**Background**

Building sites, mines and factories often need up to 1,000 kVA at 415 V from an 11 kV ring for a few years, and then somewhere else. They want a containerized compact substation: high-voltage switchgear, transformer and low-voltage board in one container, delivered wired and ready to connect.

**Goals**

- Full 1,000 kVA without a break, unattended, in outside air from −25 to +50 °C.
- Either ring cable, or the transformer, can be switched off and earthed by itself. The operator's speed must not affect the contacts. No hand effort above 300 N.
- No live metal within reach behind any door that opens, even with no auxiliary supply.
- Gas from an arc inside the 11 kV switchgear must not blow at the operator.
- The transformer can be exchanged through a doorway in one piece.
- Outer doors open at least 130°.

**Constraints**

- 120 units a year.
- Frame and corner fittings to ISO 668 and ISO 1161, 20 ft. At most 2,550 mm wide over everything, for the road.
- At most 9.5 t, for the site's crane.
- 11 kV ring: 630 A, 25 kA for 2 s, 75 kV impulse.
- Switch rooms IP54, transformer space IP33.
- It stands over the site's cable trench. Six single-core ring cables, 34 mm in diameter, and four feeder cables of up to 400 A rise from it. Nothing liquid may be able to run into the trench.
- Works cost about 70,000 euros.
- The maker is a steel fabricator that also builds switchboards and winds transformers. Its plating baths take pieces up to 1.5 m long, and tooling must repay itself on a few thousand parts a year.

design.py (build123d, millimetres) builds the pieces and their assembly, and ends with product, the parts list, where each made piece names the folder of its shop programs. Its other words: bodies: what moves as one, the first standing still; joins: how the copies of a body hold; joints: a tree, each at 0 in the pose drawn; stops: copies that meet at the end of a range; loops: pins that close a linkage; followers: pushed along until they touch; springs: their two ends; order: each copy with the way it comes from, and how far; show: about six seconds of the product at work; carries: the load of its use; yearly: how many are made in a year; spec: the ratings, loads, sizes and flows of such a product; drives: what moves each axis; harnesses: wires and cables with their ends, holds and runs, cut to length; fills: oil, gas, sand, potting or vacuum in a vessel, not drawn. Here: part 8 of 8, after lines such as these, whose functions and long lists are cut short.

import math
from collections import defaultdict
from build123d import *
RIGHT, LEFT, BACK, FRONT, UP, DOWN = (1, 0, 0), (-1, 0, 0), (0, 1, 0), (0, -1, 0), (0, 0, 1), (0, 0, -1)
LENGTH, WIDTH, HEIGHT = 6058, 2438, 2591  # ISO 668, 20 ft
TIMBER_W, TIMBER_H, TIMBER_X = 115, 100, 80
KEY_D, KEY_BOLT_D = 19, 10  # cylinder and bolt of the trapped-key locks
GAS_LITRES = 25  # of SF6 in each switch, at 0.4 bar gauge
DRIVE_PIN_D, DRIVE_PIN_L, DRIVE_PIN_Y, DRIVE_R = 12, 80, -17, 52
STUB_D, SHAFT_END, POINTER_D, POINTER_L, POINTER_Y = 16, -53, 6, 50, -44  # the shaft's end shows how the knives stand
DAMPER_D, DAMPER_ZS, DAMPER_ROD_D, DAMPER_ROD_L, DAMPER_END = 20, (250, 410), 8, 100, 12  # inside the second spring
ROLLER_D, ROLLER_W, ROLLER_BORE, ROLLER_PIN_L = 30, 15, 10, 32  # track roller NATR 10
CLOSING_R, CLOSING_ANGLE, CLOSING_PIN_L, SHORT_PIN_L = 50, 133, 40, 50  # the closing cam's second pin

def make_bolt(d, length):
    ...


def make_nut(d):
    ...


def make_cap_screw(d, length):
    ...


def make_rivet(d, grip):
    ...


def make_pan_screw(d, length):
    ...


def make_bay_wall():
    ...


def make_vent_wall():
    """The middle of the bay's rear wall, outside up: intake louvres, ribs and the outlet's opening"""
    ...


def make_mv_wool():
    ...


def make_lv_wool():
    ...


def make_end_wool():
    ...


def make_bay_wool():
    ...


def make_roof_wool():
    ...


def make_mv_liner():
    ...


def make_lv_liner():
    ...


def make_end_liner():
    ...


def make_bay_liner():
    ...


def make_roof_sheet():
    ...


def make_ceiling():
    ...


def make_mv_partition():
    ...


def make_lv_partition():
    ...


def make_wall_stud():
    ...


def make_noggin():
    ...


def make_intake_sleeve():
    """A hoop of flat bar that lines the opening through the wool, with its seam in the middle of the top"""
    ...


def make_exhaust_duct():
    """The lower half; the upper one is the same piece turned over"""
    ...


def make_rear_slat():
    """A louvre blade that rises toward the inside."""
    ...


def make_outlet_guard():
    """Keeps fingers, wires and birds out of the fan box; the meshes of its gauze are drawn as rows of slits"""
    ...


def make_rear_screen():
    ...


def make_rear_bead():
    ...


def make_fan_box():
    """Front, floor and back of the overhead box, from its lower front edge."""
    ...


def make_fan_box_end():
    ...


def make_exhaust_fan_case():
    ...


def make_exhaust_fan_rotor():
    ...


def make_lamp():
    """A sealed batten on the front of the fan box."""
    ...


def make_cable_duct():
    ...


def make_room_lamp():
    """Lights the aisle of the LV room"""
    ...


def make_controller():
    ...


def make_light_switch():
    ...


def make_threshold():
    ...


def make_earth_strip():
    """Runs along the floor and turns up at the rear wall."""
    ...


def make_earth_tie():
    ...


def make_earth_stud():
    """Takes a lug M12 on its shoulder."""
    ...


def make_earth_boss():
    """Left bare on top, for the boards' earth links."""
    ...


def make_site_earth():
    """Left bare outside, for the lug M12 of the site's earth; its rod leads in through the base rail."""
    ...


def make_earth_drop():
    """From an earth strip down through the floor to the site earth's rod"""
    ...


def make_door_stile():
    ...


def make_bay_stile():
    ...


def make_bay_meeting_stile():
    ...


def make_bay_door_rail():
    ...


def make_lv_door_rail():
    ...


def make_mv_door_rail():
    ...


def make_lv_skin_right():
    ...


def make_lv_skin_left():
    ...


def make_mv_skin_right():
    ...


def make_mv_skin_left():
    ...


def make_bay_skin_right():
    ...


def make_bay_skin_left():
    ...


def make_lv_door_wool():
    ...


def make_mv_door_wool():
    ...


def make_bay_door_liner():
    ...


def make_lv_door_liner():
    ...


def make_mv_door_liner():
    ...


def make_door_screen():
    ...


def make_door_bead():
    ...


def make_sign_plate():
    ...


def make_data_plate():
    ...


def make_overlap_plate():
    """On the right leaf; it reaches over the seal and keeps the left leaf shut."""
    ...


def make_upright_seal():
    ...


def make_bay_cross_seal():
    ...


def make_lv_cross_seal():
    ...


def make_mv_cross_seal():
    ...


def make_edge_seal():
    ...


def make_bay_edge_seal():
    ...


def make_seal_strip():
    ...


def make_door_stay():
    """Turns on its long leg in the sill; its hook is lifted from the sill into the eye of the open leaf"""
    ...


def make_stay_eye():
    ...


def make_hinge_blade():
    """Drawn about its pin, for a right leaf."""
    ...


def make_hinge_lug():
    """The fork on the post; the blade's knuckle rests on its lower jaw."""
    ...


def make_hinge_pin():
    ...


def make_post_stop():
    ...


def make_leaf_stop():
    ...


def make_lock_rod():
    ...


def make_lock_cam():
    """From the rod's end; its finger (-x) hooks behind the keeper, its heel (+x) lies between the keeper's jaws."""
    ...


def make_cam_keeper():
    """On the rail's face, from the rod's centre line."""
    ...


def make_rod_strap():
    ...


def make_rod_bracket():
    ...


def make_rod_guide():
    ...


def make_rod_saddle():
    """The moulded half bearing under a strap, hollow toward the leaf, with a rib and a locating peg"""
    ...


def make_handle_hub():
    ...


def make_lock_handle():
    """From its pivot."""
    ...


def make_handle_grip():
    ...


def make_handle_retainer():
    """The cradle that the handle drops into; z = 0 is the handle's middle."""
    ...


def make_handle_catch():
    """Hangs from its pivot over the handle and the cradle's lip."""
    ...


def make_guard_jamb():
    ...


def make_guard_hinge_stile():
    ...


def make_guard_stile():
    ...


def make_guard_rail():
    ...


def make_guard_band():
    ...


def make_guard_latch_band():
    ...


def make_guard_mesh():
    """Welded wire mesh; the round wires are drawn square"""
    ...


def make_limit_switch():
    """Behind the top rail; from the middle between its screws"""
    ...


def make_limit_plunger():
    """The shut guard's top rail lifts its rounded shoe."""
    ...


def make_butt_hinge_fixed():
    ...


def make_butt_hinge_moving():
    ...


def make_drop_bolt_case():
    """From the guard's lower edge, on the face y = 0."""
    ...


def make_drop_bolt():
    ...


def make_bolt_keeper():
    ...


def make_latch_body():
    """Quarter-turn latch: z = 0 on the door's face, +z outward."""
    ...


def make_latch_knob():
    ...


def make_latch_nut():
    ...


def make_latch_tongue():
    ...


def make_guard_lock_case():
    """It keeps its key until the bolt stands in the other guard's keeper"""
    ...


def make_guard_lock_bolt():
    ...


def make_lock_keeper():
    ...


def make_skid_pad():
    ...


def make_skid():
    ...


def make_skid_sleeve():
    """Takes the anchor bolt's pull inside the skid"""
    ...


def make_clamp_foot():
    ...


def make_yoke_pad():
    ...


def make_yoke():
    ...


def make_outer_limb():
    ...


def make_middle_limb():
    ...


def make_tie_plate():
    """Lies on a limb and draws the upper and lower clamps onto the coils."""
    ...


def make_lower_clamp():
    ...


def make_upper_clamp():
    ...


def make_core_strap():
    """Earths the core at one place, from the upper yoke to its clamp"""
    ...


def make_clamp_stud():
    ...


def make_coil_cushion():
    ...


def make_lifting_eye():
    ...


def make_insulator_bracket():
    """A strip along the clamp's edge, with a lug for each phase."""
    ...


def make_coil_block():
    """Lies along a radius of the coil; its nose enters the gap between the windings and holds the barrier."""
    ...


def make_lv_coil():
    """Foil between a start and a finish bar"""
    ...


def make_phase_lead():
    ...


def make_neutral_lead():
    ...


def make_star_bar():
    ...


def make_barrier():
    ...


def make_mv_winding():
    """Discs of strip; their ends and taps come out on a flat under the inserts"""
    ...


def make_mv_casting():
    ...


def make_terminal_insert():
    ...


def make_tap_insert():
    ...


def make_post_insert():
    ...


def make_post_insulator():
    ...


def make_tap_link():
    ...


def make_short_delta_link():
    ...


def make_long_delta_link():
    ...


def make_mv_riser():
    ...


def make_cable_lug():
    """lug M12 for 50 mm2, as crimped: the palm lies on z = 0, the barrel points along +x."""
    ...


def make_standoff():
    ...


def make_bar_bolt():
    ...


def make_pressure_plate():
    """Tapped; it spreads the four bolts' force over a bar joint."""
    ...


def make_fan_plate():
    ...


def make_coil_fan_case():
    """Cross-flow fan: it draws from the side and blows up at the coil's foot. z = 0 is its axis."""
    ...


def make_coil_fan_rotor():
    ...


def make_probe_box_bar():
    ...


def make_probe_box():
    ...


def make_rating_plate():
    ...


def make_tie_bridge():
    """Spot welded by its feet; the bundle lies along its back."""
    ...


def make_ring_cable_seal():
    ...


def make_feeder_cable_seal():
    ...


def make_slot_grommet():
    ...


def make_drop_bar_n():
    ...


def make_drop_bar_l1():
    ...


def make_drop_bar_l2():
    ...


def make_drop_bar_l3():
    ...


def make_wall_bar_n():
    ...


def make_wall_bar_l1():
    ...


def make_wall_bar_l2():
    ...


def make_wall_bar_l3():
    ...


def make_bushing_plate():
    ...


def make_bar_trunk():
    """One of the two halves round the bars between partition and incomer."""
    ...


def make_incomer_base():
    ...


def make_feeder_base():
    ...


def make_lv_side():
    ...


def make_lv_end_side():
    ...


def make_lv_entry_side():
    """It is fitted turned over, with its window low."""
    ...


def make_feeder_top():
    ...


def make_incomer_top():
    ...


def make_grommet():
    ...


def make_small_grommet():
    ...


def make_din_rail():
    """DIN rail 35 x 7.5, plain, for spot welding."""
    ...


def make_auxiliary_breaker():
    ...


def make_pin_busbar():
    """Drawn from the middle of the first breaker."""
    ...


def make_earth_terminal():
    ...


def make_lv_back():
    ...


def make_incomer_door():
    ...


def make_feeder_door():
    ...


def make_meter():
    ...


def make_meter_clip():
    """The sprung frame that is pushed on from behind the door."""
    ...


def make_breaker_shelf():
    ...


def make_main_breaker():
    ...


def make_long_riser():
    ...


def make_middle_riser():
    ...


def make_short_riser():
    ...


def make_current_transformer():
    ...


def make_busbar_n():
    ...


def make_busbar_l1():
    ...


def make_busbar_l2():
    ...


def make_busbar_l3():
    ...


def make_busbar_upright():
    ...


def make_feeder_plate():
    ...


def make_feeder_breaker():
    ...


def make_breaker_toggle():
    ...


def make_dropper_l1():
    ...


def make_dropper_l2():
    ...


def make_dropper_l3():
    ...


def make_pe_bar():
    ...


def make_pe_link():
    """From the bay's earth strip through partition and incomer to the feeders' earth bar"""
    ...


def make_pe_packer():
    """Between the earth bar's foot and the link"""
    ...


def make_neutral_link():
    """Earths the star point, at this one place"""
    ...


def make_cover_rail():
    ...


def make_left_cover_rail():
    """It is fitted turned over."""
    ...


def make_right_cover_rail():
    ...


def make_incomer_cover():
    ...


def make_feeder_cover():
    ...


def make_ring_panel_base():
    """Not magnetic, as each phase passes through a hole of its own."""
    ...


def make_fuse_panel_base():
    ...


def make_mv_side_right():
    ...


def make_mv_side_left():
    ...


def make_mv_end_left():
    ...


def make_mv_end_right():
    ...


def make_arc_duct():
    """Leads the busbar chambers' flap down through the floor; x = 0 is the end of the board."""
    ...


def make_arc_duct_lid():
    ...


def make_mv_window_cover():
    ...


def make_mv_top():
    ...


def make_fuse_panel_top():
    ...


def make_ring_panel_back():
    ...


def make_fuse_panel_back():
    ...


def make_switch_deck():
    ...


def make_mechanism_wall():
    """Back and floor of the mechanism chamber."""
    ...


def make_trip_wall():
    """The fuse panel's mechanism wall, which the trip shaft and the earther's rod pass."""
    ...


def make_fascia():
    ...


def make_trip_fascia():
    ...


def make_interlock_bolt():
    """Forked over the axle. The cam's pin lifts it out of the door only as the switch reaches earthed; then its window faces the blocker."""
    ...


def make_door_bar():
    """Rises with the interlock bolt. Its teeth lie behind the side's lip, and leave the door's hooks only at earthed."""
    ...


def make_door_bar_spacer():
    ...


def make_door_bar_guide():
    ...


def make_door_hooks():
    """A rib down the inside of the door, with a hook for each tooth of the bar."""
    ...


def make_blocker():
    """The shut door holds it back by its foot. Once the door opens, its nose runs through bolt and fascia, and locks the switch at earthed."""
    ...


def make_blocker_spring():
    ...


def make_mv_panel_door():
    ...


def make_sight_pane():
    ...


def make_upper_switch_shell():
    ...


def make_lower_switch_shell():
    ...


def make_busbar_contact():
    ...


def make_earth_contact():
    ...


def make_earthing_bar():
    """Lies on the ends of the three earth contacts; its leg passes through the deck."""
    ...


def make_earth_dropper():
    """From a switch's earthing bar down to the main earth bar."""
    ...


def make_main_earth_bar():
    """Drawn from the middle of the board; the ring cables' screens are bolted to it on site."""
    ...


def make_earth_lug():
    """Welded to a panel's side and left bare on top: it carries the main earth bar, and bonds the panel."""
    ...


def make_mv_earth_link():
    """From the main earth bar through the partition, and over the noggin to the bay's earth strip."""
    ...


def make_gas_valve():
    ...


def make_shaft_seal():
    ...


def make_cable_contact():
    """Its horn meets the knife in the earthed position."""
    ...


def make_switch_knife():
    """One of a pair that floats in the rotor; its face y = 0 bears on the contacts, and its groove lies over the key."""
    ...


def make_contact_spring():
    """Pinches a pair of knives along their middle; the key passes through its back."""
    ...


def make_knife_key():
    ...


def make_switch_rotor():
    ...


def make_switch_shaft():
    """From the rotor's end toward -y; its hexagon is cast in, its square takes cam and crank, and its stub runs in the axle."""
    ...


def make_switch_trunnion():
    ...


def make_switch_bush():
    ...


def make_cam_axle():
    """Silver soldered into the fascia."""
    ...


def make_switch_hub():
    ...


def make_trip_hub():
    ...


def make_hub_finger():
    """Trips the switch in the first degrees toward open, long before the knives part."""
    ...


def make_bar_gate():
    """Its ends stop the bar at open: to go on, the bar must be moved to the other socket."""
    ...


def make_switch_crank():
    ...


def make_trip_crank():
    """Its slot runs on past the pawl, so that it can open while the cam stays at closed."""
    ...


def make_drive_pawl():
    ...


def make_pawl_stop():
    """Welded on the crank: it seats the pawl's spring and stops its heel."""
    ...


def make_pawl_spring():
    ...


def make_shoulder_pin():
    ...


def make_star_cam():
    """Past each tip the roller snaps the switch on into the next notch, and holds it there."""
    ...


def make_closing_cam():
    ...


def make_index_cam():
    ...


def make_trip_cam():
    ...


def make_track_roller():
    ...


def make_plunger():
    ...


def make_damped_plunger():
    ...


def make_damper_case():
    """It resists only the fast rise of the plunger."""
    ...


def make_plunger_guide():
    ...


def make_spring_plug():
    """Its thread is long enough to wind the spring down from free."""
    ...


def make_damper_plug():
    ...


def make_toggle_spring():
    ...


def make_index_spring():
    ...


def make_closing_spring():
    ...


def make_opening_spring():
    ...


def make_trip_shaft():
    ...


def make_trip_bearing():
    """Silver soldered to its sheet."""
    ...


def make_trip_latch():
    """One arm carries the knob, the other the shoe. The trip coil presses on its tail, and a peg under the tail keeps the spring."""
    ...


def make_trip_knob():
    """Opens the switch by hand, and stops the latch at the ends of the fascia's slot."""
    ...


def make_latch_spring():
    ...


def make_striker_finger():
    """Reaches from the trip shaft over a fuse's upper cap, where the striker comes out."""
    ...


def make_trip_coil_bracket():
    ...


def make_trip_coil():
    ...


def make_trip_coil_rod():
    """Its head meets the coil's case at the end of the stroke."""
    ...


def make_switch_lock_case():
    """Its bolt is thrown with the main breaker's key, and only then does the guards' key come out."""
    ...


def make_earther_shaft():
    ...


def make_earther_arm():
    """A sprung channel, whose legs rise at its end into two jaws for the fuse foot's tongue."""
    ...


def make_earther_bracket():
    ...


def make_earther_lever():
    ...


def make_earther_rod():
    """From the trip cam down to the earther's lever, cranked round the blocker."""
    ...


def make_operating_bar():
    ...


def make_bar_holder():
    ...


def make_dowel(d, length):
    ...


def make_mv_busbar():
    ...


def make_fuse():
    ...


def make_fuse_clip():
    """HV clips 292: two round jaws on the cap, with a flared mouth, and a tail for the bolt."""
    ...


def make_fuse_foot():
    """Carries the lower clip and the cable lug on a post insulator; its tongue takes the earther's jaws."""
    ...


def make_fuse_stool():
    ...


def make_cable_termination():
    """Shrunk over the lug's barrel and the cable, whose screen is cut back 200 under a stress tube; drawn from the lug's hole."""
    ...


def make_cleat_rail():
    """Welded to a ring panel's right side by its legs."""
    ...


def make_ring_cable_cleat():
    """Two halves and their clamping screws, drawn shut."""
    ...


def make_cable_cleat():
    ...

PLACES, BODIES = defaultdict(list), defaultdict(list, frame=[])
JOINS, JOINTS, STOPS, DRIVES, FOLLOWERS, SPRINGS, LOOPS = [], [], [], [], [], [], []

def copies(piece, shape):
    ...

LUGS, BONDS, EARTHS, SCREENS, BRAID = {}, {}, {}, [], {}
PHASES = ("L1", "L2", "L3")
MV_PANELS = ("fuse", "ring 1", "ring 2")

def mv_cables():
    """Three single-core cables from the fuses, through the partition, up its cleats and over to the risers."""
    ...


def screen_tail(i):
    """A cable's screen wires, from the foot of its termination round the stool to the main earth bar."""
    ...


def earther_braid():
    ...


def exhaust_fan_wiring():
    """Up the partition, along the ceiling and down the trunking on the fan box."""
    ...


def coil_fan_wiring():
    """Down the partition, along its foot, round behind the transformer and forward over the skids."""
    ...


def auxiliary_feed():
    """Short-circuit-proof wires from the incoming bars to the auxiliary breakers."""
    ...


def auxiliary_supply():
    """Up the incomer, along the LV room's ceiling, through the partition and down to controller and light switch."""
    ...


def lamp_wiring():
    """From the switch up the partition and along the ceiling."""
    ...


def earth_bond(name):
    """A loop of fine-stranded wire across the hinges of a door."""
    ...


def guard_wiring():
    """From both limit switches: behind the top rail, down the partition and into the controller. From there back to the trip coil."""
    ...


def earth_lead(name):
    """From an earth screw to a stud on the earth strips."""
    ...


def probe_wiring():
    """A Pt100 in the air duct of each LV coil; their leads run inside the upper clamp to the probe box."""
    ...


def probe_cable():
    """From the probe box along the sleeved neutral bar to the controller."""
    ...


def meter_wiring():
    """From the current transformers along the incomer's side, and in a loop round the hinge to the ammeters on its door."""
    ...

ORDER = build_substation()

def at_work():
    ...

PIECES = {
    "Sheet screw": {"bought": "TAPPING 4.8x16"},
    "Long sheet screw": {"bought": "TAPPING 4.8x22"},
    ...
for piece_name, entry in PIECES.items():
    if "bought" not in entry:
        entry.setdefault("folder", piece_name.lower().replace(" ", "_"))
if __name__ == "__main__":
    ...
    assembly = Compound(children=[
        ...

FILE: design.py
        *copies("Bay wall", make_bay_wall()),  # Bay wall
        *copies("Vent wall", make_vent_wall()),  # Vent wall
        *copies("Roof sheet", make_roof_sheet()),  # Roof sheet
        *copies("MV wool", make_mv_wool()),  # MV wool
        *copies("LV wool", make_lv_wool()),  # LV wool
        *copies("End wool", make_end_wool()),  # End wool
        *copies("Bay wool", make_bay_wool()),  # Bay wool
        *copies("Roof wool", make_roof_wool()),  # Roof wool
        *copies("MV liner", make_mv_liner()),  # MV liner
        *copies("LV liner", make_lv_liner()),  # LV liner
        *copies("End liner", make_end_liner()),  # End liner
        *copies("Bay liner", make_bay_liner()),  # Bay liner
        *copies("Ceiling", make_ceiling()),  # Ceiling
        *copies("MV partition", make_mv_partition()),  # MV partition
        *copies("LV partition", make_lv_partition()),  # LV partition
        *copies("Wall stud", make_wall_stud()),  # Wall stud
        *copies("Noggin", make_noggin()),  # Noggin
        *copies("Threshold", make_threshold()),  # Threshold
        *copies("Earth strip", make_earth_strip()),  # Earth strip
        *copies("Earth tie", make_earth_tie()),  # Earth tie
        *copies("Earth stud", make_earth_stud()),  # Earth stud
        *copies("Earth boss", make_earth_boss()),  # Earth boss
        *copies("Site earth", make_site_earth()),  # Site earth
        *copies("Earth drop", make_earth_drop()),  # Earth drop
        *copies("Intake sleeve", make_intake_sleeve()),  # Intake sleeve
        *copies("Exhaust duct", make_exhaust_duct()),  # Exhaust duct
        *copies("Rear slat", make_rear_slat()),  # Rear slat
        *copies("Outlet guard", make_outlet_guard()),  # Outlet guard
        *copies("Rear screen", make_rear_screen()),  # Rear screen
        *copies("Rear bead", make_rear_bead()),  # Rear bead
        *copies("Fan box", make_fan_box()),  # Fan box
        *copies("Fan box end", make_fan_box_end()),  # Fan box end
        *copies("Exhaust fan case", make_exhaust_fan_case()),  # Exhaust fan case
        *copies("Exhaust fan rotor", make_exhaust_fan_rotor()),  # Exhaust fan rotor
        *copies("Lamp", make_lamp()),  # Lamp
        *copies("Room lamp", make_room_lamp()),  # Room lamp
        *copies("Cable duct", make_cable_duct()),  # Cable duct
        *copies("Controller", make_controller()),  # Controller
        *copies("Light switch", make_light_switch()),  # Light switch
        *copies("Door stile", make_door_stile()),  # Door stile
        *copies("Bay stile", make_bay_stile()),  # Bay stile
        *copies("Bay meeting stile", make_bay_meeting_stile()),  # Bay meeting stile
        *copies("Bay door rail", make_bay_door_rail()),  # Bay door rail
        *copies("LV door rail", make_lv_door_rail()),  # LV door rail
        *copies("MV door rail", make_mv_door_rail()),  # MV door rail
        *copies("LV skin right", make_lv_skin_right()),  # LV skin right
        *copies("LV skin left", make_lv_skin_left()),  # LV skin left
        *copies("MV skin right", make_mv_skin_right()),  # MV skin right
        *copies("MV skin left", make_mv_skin_left()),  # MV skin left
        *copies("Bay skin right", make_bay_skin_right()),  # Bay skin right
        *copies("Bay skin left", make_bay_skin_left()),  # Bay skin left
        *copies("LV door wool", make_lv_door_wool()),  # LV door wool
        *copies("MV door wool", make_mv_door_wool()),  # MV door wool
        *copies("Bay door liner", make_bay_door_liner()),  # Bay door liner
        *copies("LV door liner", make_lv_door_liner()),  # LV door liner
        *copies("MV door liner", make_mv_door_liner()),  # MV door liner
        *copies("Door screen", make_door_screen()),  # Door screen
        *copies("Door bead", make_door_bead()),  # Door bead
        *copies("Sign plate", make_sign_plate()),  # Sign plate
        *copies("Data plate", make_data_plate()),  # Data plate
        *copies("Overlap plate", make_overlap_plate()),  # Overlap plate
        *copies("Upright seal", make_upright_seal()),  # Upright seal
        *copies("Bay cross seal", make_bay_cross_seal()),  # Bay cross seal
        *copies("LV cross seal", make_lv_cross_seal()),  # LV cross seal
        *copies("MV cross seal", make_mv_cross_seal()),  # MV cross seal
        *copies("Edge seal", make_edge_seal()),  # Edge seal
        *copies("Bay edge seal", make_bay_edge_seal()),  # Bay edge seal
        *copies("Seal strip", make_seal_strip()),  # Seal strip
        *copies("Screw M5x10", make_pan_screw(5, 10)),  # Screw M5x10
        *copies("Door stay", make_door_stay()),  # Door stay
        *copies("Stay eye", make_stay_eye()),  # Stay eye
        *copies("Hinge blade", make_hinge_blade()),  # Hinge blade
        *copies("Hinge lug", make_hinge_lug()),  # Hinge lug
        *copies("Hinge pin", make_hinge_pin()),  # Hinge pin
        *copies("Post stop", make_post_stop()),  # Post stop
        *copies("Leaf stop", make_leaf_stop()),  # Leaf stop
        *copies("Lock rod", make_lock_rod()),  # Lock rod
        *copies("Lock cam", make_lock_cam()),  # Lock cam
        *copies("Cam keeper", make_cam_keeper()),  # Cam keeper
        *copies("Rod strap", make_rod_strap()),  # Rod strap
        *copies("Rod bracket", make_rod_bracket()),  # Rod bracket
        *copies("Rod guide", make_rod_guide()),  # Rod guide
        *copies("Rod saddle", make_rod_saddle()),  # Rod saddle
        *copies("Handle hub", make_handle_hub()),  # Handle hub
        *copies("Lock handle", make_lock_handle()),  # Lock handle
        *copies("Handle grip", make_handle_grip()),  # Handle grip
        *copies("Handle retainer", make_handle_retainer()),  # Handle retainer
        *copies("Handle catch", make_handle_catch()),  # Handle catch
        *copies("Rivet 6x4", make_rivet(6, 4)),  # Rivet 6x4
        *copies("Rivet 6x5", make_rivet(6, 5)),  # Rivet 6x5
        *copies("Rivet 6x6", make_rivet(6, 6)),  # Rivet 6x6
        *copies("Rivet 6x10", make_rivet(6, 10)),  # Rivet 6x10
        *copies("Rivet 10x14", make_rivet(10, 14)),  # Rivet 10x14
        *copies("Guard jamb", make_guard_jamb()),  # Guard jamb
        *copies("Guard stile", make_guard_stile()),  # Guard stile
        *copies("Guard hinge stile", make_guard_hinge_stile()),  # Guard hinge stile
        *copies("Guard rail", make_guard_rail()),  # Guard rail
        *copies("Guard band", make_guard_band()),  # Guard band
        *copies("Guard latch band", make_guard_latch_band()),  # Guard latch band
        *copies("Guard mesh", make_guard_mesh()),  # Guard mesh
        *copies("Limit switch", make_limit_switch()),  # Limit switch
        *copies("Limit plunger", make_limit_plunger()),  # Limit plunger
        *copies("Screw M4x30", make_cap_screw(4, 30)),  # Screw M4x30
        *copies("Bolt keeper", make_bolt_keeper()),  # Bolt keeper
        *copies("Butt hinge fixed", make_butt_hinge_fixed()),  # Butt hinge fixed
        *copies("Butt hinge moving", make_butt_hinge_moving()),  # Butt hinge moving
        *copies("Drop bolt case", make_drop_bolt_case()),  # Drop bolt case
        *copies("Drop bolt", make_drop_bolt()),  # Drop bolt
        *copies("Latch body", make_latch_body()),  # Latch body
        *copies("Latch knob", make_latch_knob()),  # Latch knob
        *copies("Latch nut", make_latch_nut()),  # Latch nut
        *copies("Latch tongue", make_latch_tongue()),  # Latch tongue
        *copies("Guard lock case", make_guard_lock_case()),  # Guard lock case
        *copies("Guard lock bolt", make_guard_lock_bolt()),  # Guard lock bolt
        *copies("Lock keeper", make_lock_keeper()),  # Lock keeper
        *copies("Bolt M6x12", make_bolt(6, 12)),  # Bolt M6x12
        *copies("Skid pad", make_skid_pad()),  # Skid pad
        *copies("Skid", make_skid()),  # Skid
        *copies("Skid sleeve", make_skid_sleeve()),  # Skid sleeve
        *copies("Clamp foot", make_clamp_foot()),  # Clamp foot
        *copies("Yoke pad", make_yoke_pad()),  # Yoke pad
        *copies("Yoke", make_yoke()),  # Yoke
        *copies("Outer limb", make_outer_limb()),  # Outer limb
        *copies("Middle limb", make_middle_limb()),  # Middle limb
        *copies("Tie plate", make_tie_plate()),  # Tie plate
        *copies("Lower clamp", make_lower_clamp()),  # Lower clamp
        *copies("Upper clamp", make_upper_clamp()),  # Upper clamp
        *copies("Core strap", make_core_strap()),  # Core strap
        *copies("Lifting eye", make_lifting_eye()),  # Lifting eye
        *copies("Insulator bracket", make_insulator_bracket()),  # Insulator bracket
        *copies("Coil block", make_coil_block()),  # Coil block
        *copies("Coil cushion", make_coil_cushion()),  # Coil cushion
        *copies("LV coil", make_lv_coil()),  # LV coil
        *copies("Phase lead", make_phase_lead()),  # Phase lead
        *copies("Neutral lead", make_neutral_lead()),  # Neutral lead
        *copies("Star bar", make_star_bar()),  # Star bar
        *copies("Barrier", make_barrier()),  # Barrier
        *copies("MV winding", make_mv_winding()),  # MV winding
        *copies("MV casting", make_mv_casting()),  # MV casting
        *copies("Terminal insert", make_terminal_insert()),  # Terminal insert
        *copies("Tap insert", make_tap_insert()),  # Tap insert
        *copies("Post insert", make_post_insert()),  # Post insert
        *copies("Post insulator", make_post_insulator()),  # Post insulator
        *copies("Tap link", make_tap_link()),  # Tap link
        *copies("Short delta link", make_short_delta_link()),  # Short delta link
        *copies("Long delta link", make_long_delta_link()),  # Long delta link
        *copies("MV riser L1", make_mv_riser()),  # MV riser L1
        *copies("MV riser L2", make_mv_riser()),  # MV riser L2
        *copies("MV riser L3", make_mv_riser()),  # MV riser L3
        *copies("Cable lug", make_cable_lug()),  # Cable lug
        *copies("Standoff", make_standoff()),  # Standoff
        *copies("Bar bolt", make_bar_bolt()),  # Bar bolt
        *copies("Pressure plate", make_pressure_plate()),  # Pressure plate
        *copies("Fan plate", make_fan_plate()),  # Fan plate
        *copies("Coil fan case", make_coil_fan_case()),  # Coil fan case
        *copies("Coil fan rotor", make_coil_fan_rotor()),  # Coil fan rotor
        *copies("Probe box bar", make_probe_box_bar()),  # Probe box bar
        *copies("Probe box", make_probe_box()),  # Probe box
        *copies("Rating plate", make_rating_plate()),  # Rating plate
        *copies("Bolt M8x16", make_bolt(8, 16)),  # Bolt M8x16
        *copies("Bolt M10x20", make_bolt(10, 20)),  # Bolt M10x20
        *copies("Bolt M10x25", make_bolt(10, 25)),  # Bolt M10x25
        *copies("Bolt M12x16", make_bolt(12, 16)),  # Bolt M12x16
        *copies("Bolt M12x25", make_bolt(12, 25)),  # Bolt M12x25
        *copies("Bolt M12x30", make_bolt(12, 30)),  # Bolt M12x30
        *copies("Bolt M16x110", make_bolt(16, 110)),  # Bolt M16x110
        *copies("Clamp stud", make_clamp_stud()),  # Clamp stud
        *copies("Nut M16", make_nut(16)),  # Nut M16
        *copies("Drop bar N", make_drop_bar_n()),  # Drop bar N
        *copies("Drop bar L1", make_drop_bar_l1()),  # Drop bar L1
        *copies("Drop bar L2", make_drop_bar_l2()),  # Drop bar L2
        *copies("Drop bar L3", make_drop_bar_l3()),  # Drop bar L3
        *copies("Wall bar N", make_wall_bar_n()),  # Wall bar N
        *copies("Wall bar L1", make_wall_bar_l1()),  # Wall bar L1
        *copies("Wall bar L2", make_wall_bar_l2()),  # Wall bar L2
        *copies("Wall bar L3", make_wall_bar_l3()),  # Wall bar L3
        *copies("Bushing plate", make_bushing_plate()),  # Bushing plate
        *copies("Bar trunk", make_bar_trunk()),  # Bar trunk
        *copies("Incomer base", make_incomer_base()),  # Incomer base
        *copies("Feeder base", make_feeder_base()),  # Feeder base
        *copies("Feeder cable seal", make_feeder_cable_seal()),  # Feeder cable seal
        *copies("LV side", make_lv_side()),  # LV side
        *copies("LV end side", make_lv_end_side()),  # LV end side
        *copies("LV entry side", make_lv_entry_side()),  # LV entry side
        *copies("Tie bridge", make_tie_bridge()),  # Tie bridge
        *copies("Incomer top", make_incomer_top()),  # Incomer top
        *copies("Feeder top", make_feeder_top()),  # Feeder top
        *copies("Grommet", make_grommet()),  # Grommet
        *copies("Small grommet", make_small_grommet()),  # Small grommet
        *copies("DIN rail", make_din_rail()),  # DIN rail
        *copies("Auxiliary breaker", make_auxiliary_breaker()),  # Auxiliary breaker
        *copies("Pin busbar", make_pin_busbar()),  # Pin busbar
        *copies("Earth terminal", make_earth_terminal()),  # Earth terminal
        *copies("LV back", make_lv_back()),  # LV back
        *copies("Incomer door", make_incomer_door()),  # Incomer door
        *copies("Feeder door", make_feeder_door()),  # Feeder door
        *copies("Meter", make_meter()),  # Meter
        *copies("Meter clip", make_meter_clip()),  # Meter clip
        *copies("Breaker shelf", make_breaker_shelf()),  # Breaker shelf
        *copies("Main breaker", make_main_breaker()),  # Main breaker
        *copies("Long riser", make_long_riser()),  # Long riser
        *copies("Middle riser", make_middle_riser()),  # Middle riser
        *copies("Short riser", make_short_riser()),  # Short riser
        *copies("Current transformer", make_current_transformer()),  # Current transformer
        *copies("Busbar N", make_busbar_n()),  # Busbar N
        *copies("Busbar L1", make_busbar_l1()),  # Busbar L1
        *copies("Busbar L2", make_busbar_l2()),  # Busbar L2
        *copies("Busbar L3", make_busbar_l3()),  # Busbar L3
        *copies("Busbar upright", make_busbar_upright()),  # Busbar upright
        *copies("Feeder plate", make_feeder_plate()),  # Feeder plate
        *copies("Feeder breaker", make_feeder_breaker()),  # Feeder breaker
        *copies("Breaker toggle", make_breaker_toggle()),  # Breaker toggle
        *copies("Bolt M6x30", make_bolt(6, 30)),  # Bolt M6x30
        *copies("Dropper L1", make_dropper_l1()),  # Dropper L1
        *copies("Dropper L2", make_dropper_l2()),  # Dropper L2
        *copies("Dropper L3", make_dropper_l3()),  # Dropper L3
        *copies("PE bar", make_pe_bar()),  # PE bar
        *copies("PE link", make_pe_link()),  # PE link
        *copies("PE packer", make_pe_packer()),  # PE packer
        *copies("Neutral link", make_neutral_link()),  # Neutral link
        *copies("Cover rail", make_cover_rail()),  # Cover rail
        *copies("Left cover rail", make_left_cover_rail()),  # Left cover rail
        *copies("Right cover rail", make_right_cover_rail()),  # Right cover rail
        *copies("Incomer cover", make_incomer_cover()),  # Incomer cover
        *copies("Feeder cover", make_feeder_cover()),  # Feeder cover
        *copies("Bolt M10x50", make_bolt(10, 50)),  # Bolt M10x50
        *copies("Bolt M10x30", make_bolt(10, 30)),  # Bolt M10x30
        *copies("Ring panel base", make_ring_panel_base()),  # Ring panel base
        *copies("Ring cable seal", make_ring_cable_seal()),  # Ring cable seal
        *copies("Fuse panel base", make_fuse_panel_base()),  # Fuse panel base
        *copies("MV side right", make_mv_side_right()),  # MV side right
        *copies("MV side left", make_mv_side_left()),  # MV side left
        *copies("MV end left", make_mv_end_left()),  # MV end left
        *copies("MV end right", make_mv_end_right()),  # MV end right
        *copies("Arc duct", make_arc_duct()),  # Arc duct
        *copies("Arc duct lid", make_arc_duct_lid()),  # Arc duct lid
        *copies("MV window cover", make_mv_window_cover()),  # MV window cover
        *copies("MV top", make_mv_top()),  # MV top
        *copies("Fuse panel top", make_fuse_panel_top()),  # Fuse panel top
        *copies("Ring panel back", make_ring_panel_back()),  # Ring panel back
        *copies("Fuse panel back", make_fuse_panel_back()),  # Fuse panel back
        *copies("Switch deck", make_switch_deck()),  # Switch deck
        *copies("Mechanism wall", make_mechanism_wall()),  # Mechanism wall
        *copies("Fascia", make_fascia()),  # Fascia
        *copies("Interlock bolt", make_interlock_bolt()),  # Interlock bolt
        *copies("Door bar", make_door_bar()),  # Door bar
        *copies("Door bar spacer", make_door_bar_spacer()),  # Door bar spacer
        *copies("Door bar guide", make_door_bar_guide()),  # Door bar guide
        *copies("Door hooks", make_door_hooks()),  # Door hooks
        *copies("Blocker", make_blocker()),  # Blocker
        *copies("Blocker spring", make_blocker_spring()),  # Blocker spring
        *copies("MV panel door", make_mv_panel_door()),  # MV panel door
        *copies("Sight pane", make_sight_pane()),  # Sight pane
        *copies("Upper switch shell", make_upper_switch_shell()),  # Upper switch shell
        *copies("Lower switch shell", make_lower_switch_shell()),  # Lower switch shell
        *copies("Busbar contact", make_busbar_contact()),  # Busbar contact
        *copies("Earth contact", make_earth_contact()),  # Earth contact
        *copies("Earthing bar", make_earthing_bar()),  # Earthing bar
        *copies("Earth dropper", make_earth_dropper()),  # Earth dropper
        *copies("Main earth bar", make_main_earth_bar()),  # Main earth bar
        *copies("Earth lug", make_earth_lug()),  # Earth lug
        *copies("MV earth link", make_mv_earth_link()),  # MV earth link
        *copies("Nut M10", make_nut(10)),  # Nut M10
        *copies("Cable contact", make_cable_contact()),  # Cable contact
        *copies("Switch knife", make_switch_knife()),  # Switch knife
        *copies("Contact spring", make_contact_spring()),  # Contact spring
        *copies("Knife key", make_knife_key()),  # Knife key
        *copies("Switch rotor", make_switch_rotor()),  # Switch rotor
        *copies("Switch shaft", make_switch_shaft()),  # Switch shaft
        *copies("Switch trunnion", make_switch_trunnion()),  # Switch trunnion
        *copies("Switch bush", make_switch_bush()),  # Switch bush
        *copies("Shaft seal", make_shaft_seal()),  # Shaft seal
        *copies("Gas valve", make_gas_valve()),  # Gas valve
        *copies("Switch crank", make_switch_crank()),  # Switch crank
        *copies("Cam axle", make_cam_axle()),  # Cam axle
        *copies("Switch hub", make_switch_hub()),  # Switch hub
        *copies("Bar gate", make_bar_gate()),  # Bar gate
        *copies("Star cam", make_star_cam()),  # Star cam
        *copies("Index cam", make_index_cam()),  # Index cam
        *copies("Closing cam", make_closing_cam()),  # Closing cam
        *copies("Track roller", make_track_roller()),  # Track roller
        *copies("Plunger", make_plunger()),  # Plunger
        *copies("Plunger guide", make_plunger_guide()),  # Plunger guide
        *copies("Spring plug", make_spring_plug()),  # Spring plug
        *copies("Toggle spring", make_toggle_spring()),  # Toggle spring
        *copies("Index spring", make_index_spring()),  # Index spring

        *copies("Closing spring", make_closing_spring()),  # Closing spring
        *copies("Damped plunger", make_damped_plunger()),  # Damped plunger
        *copies("Damper rod", make_dowel(DAMPER_ROD_D, DAMPER_ROD_L + DAMPER_END)),  # Damper rod
        *copies("Damper case", make_damper_case()),  # Damper case
        *copies("Damper plug", make_damper_plug()),  # Damper plug
        *copies("Trip wall", make_trip_wall()),  # Trip wall
        *copies("Trip fascia", make_trip_fascia()),  # Trip fascia
        *copies("Trip cam", make_trip_cam()),  # Trip cam
        *copies("Trip crank", make_trip_crank()),  # Trip crank
        *copies("Drive pawl", make_drive_pawl()),  # Drive pawl
        *copies("Pawl stop", make_pawl_stop()),  # Pawl stop
        *copies("Pawl spring", make_pawl_spring()),  # Pawl spring
        *copies("Shoulder pin", make_shoulder_pin()),  # Shoulder pin
        *copies("Trip hub", make_trip_hub()),  # Trip hub
        *copies("Hub finger", make_hub_finger()),  # Hub finger
        *copies("Switch lock case", make_switch_lock_case()),  # Switch lock case
        *copies("Switch lock bolt", make_dowel(KEY_BOLT_D, 50)),  # Switch lock bolt
        *copies("Opening spring", make_opening_spring()),  # Opening spring
        *copies("Trip shaft", make_trip_shaft()),  # Trip shaft
        *copies("Trip bearing", make_trip_bearing()),  # Trip bearing
        *copies("Trip latch", make_trip_latch()),  # Trip latch
        *copies("Trip knob", make_trip_knob()),  # Trip knob
        *copies("Latch spring", make_latch_spring()),  # Latch spring
        *copies("Striker finger", make_striker_finger()),  # Striker finger
        *copies("Trip coil bracket", make_trip_coil_bracket()),  # Trip coil bracket
        *copies("Trip coil", make_trip_coil()),  # Trip coil
        *copies("Trip coil rod", make_trip_coil_rod()),  # Trip coil rod
        *copies("Operating bar", make_operating_bar()),  # Operating bar
        *copies("Bar holder", make_bar_holder()),  # Bar holder
        *copies("MV busbar", make_mv_busbar()),  # MV busbar
        *copies("Fuse", make_fuse()),  # Fuse
        *copies("Fuse clip", make_fuse_clip()),  # Fuse clip
        *copies("Fuse foot", make_fuse_foot()),  # Fuse foot
        *copies("Fuse stool", make_fuse_stool()),  # Fuse stool
        *copies("Earther shaft", make_earther_shaft()),  # Earther shaft
        *copies("Earther arm", make_earther_arm()),  # Earther arm
        *copies("Earther bracket", make_earther_bracket()),  # Earther bracket
        *copies("Earther lever", make_earther_lever()),  # Earther lever
        *copies("Earther rod", make_earther_rod()),  # Earther rod
        *copies("Cable termination", make_cable_termination()),  # Cable termination
        *copies("Cleat rail", make_cleat_rail()),  # Cleat rail
        *copies("Ring cable cleat", make_ring_cable_cleat()),  # Ring cable cleat
        *copies("Cable cleat", make_cable_cleat()),  # Cable cleat
        *copies("Slot grommet", make_slot_grommet()),  # Slot grommet
        *copies("Dowel 6x50", make_dowel(POINTER_D, POINTER_L)),  # Dowel 6x50
        *copies("Dowel 10x32", make_dowel(ROLLER_BORE, ROLLER_PIN_L)),  # Dowel 10x32
        *copies("Dowel 12x80", make_dowel(DRIVE_PIN_D, DRIVE_PIN_L)),  # Dowel 12x80
        *copies("Dowel 12x50", make_dowel(DRIVE_PIN_D, SHORT_PIN_L)),  # Dowel 12x50
        *copies("Dowel 12x40", make_dowel(DRIVE_PIN_D, CLOSING_PIN_L)),  # Dowel 12x40
        *copies("Dowel 5x30", make_dowel(5, 30)),  # Dowel 5x30
        *copies("Bolt M8x30", make_bolt(8, 30)),  # Bolt M8x30
        *copies("Bolt M8x40", make_bolt(8, 40)),  # Bolt M8x40
    ])

product = {
    "name": "Containerized compact substation, 1000 kVA, 11 kV / 415 V",
    "yearly": 120,
    "pieces": PIECES,
    "bodies": dict(BODIES),
    "joins": JOINS,
    "joints": JOINTS,
    "stops": STOPS,
    "loops": LOOPS,
    "followers": FOLLOWERS,
    "springs": SPRINGS,
    "drives": DRIVES,
    "harnesses": [mv_cables(), auxiliary_feed(), auxiliary_supply(), lamp_wiring(), exhaust_fan_wiring(), coil_fan_wiring(), guard_wiring(),
                  probe_wiring(), probe_cable(), meter_wiring(), *map(earth_lead, EARTHS), *map(earth_bond, BONDS),
                  *map(screen_tail, range(len(PHASES))), earther_braid()],
    "fills": [{"in": f"Lower switch shell-{i + 1}", "of": "SF6", "litres": GAS_LITRES} for i in range(len(MV_PANELS))],
    "order": ORDER,
    "show": at_work(),
    # a fitter with his tools; two men on the roof (ISO 1496); the transformer's own weight again, as the crane snatches it up
    "carries": [{"on": ["LV floor-1"], "newtons": 2000}, {"on": ["Roof sheet-3"], "newtons": 3000}, {"on": ["Bearer-1", "Bearer-2"], "newtons": 28000}],
    "spec": {
        "size": [None, None, TIMBER_H + HEIGHT],
        "grams": 8350000,
        "volts": 11000, "amps": 52.5, "hz": 50, "ka": 25, "bil_kv": 75, "watts_lost": 11500, "cooling": "AN/AF",
        "ip": "IP33",
        "mates": [["Phase lead-1", "bar end 80"], ["Drop bar L1-1", "bar end 80"], ["Cable lug-4", "lug M12"], ["Earth stud-3", "stud M12"],
                  ["Fuse-1", "HV fuse 292"], ["Fuse clip-1", "HV clips 292", [round(v, 1) for v in PLACES["Fuse"][0].position], list(UP)],
                  ["Incomer door-1", "cutout 96"], ["Meter-1", "meter 96"], ["DIN rail-1", "DIN rail"], ["Auxiliary breaker-1", "DIN foot"],
                  ["Ring panel base-1", "gland hole M50"], ["Feeder base-1", "gland hole M63"]],
    },
}
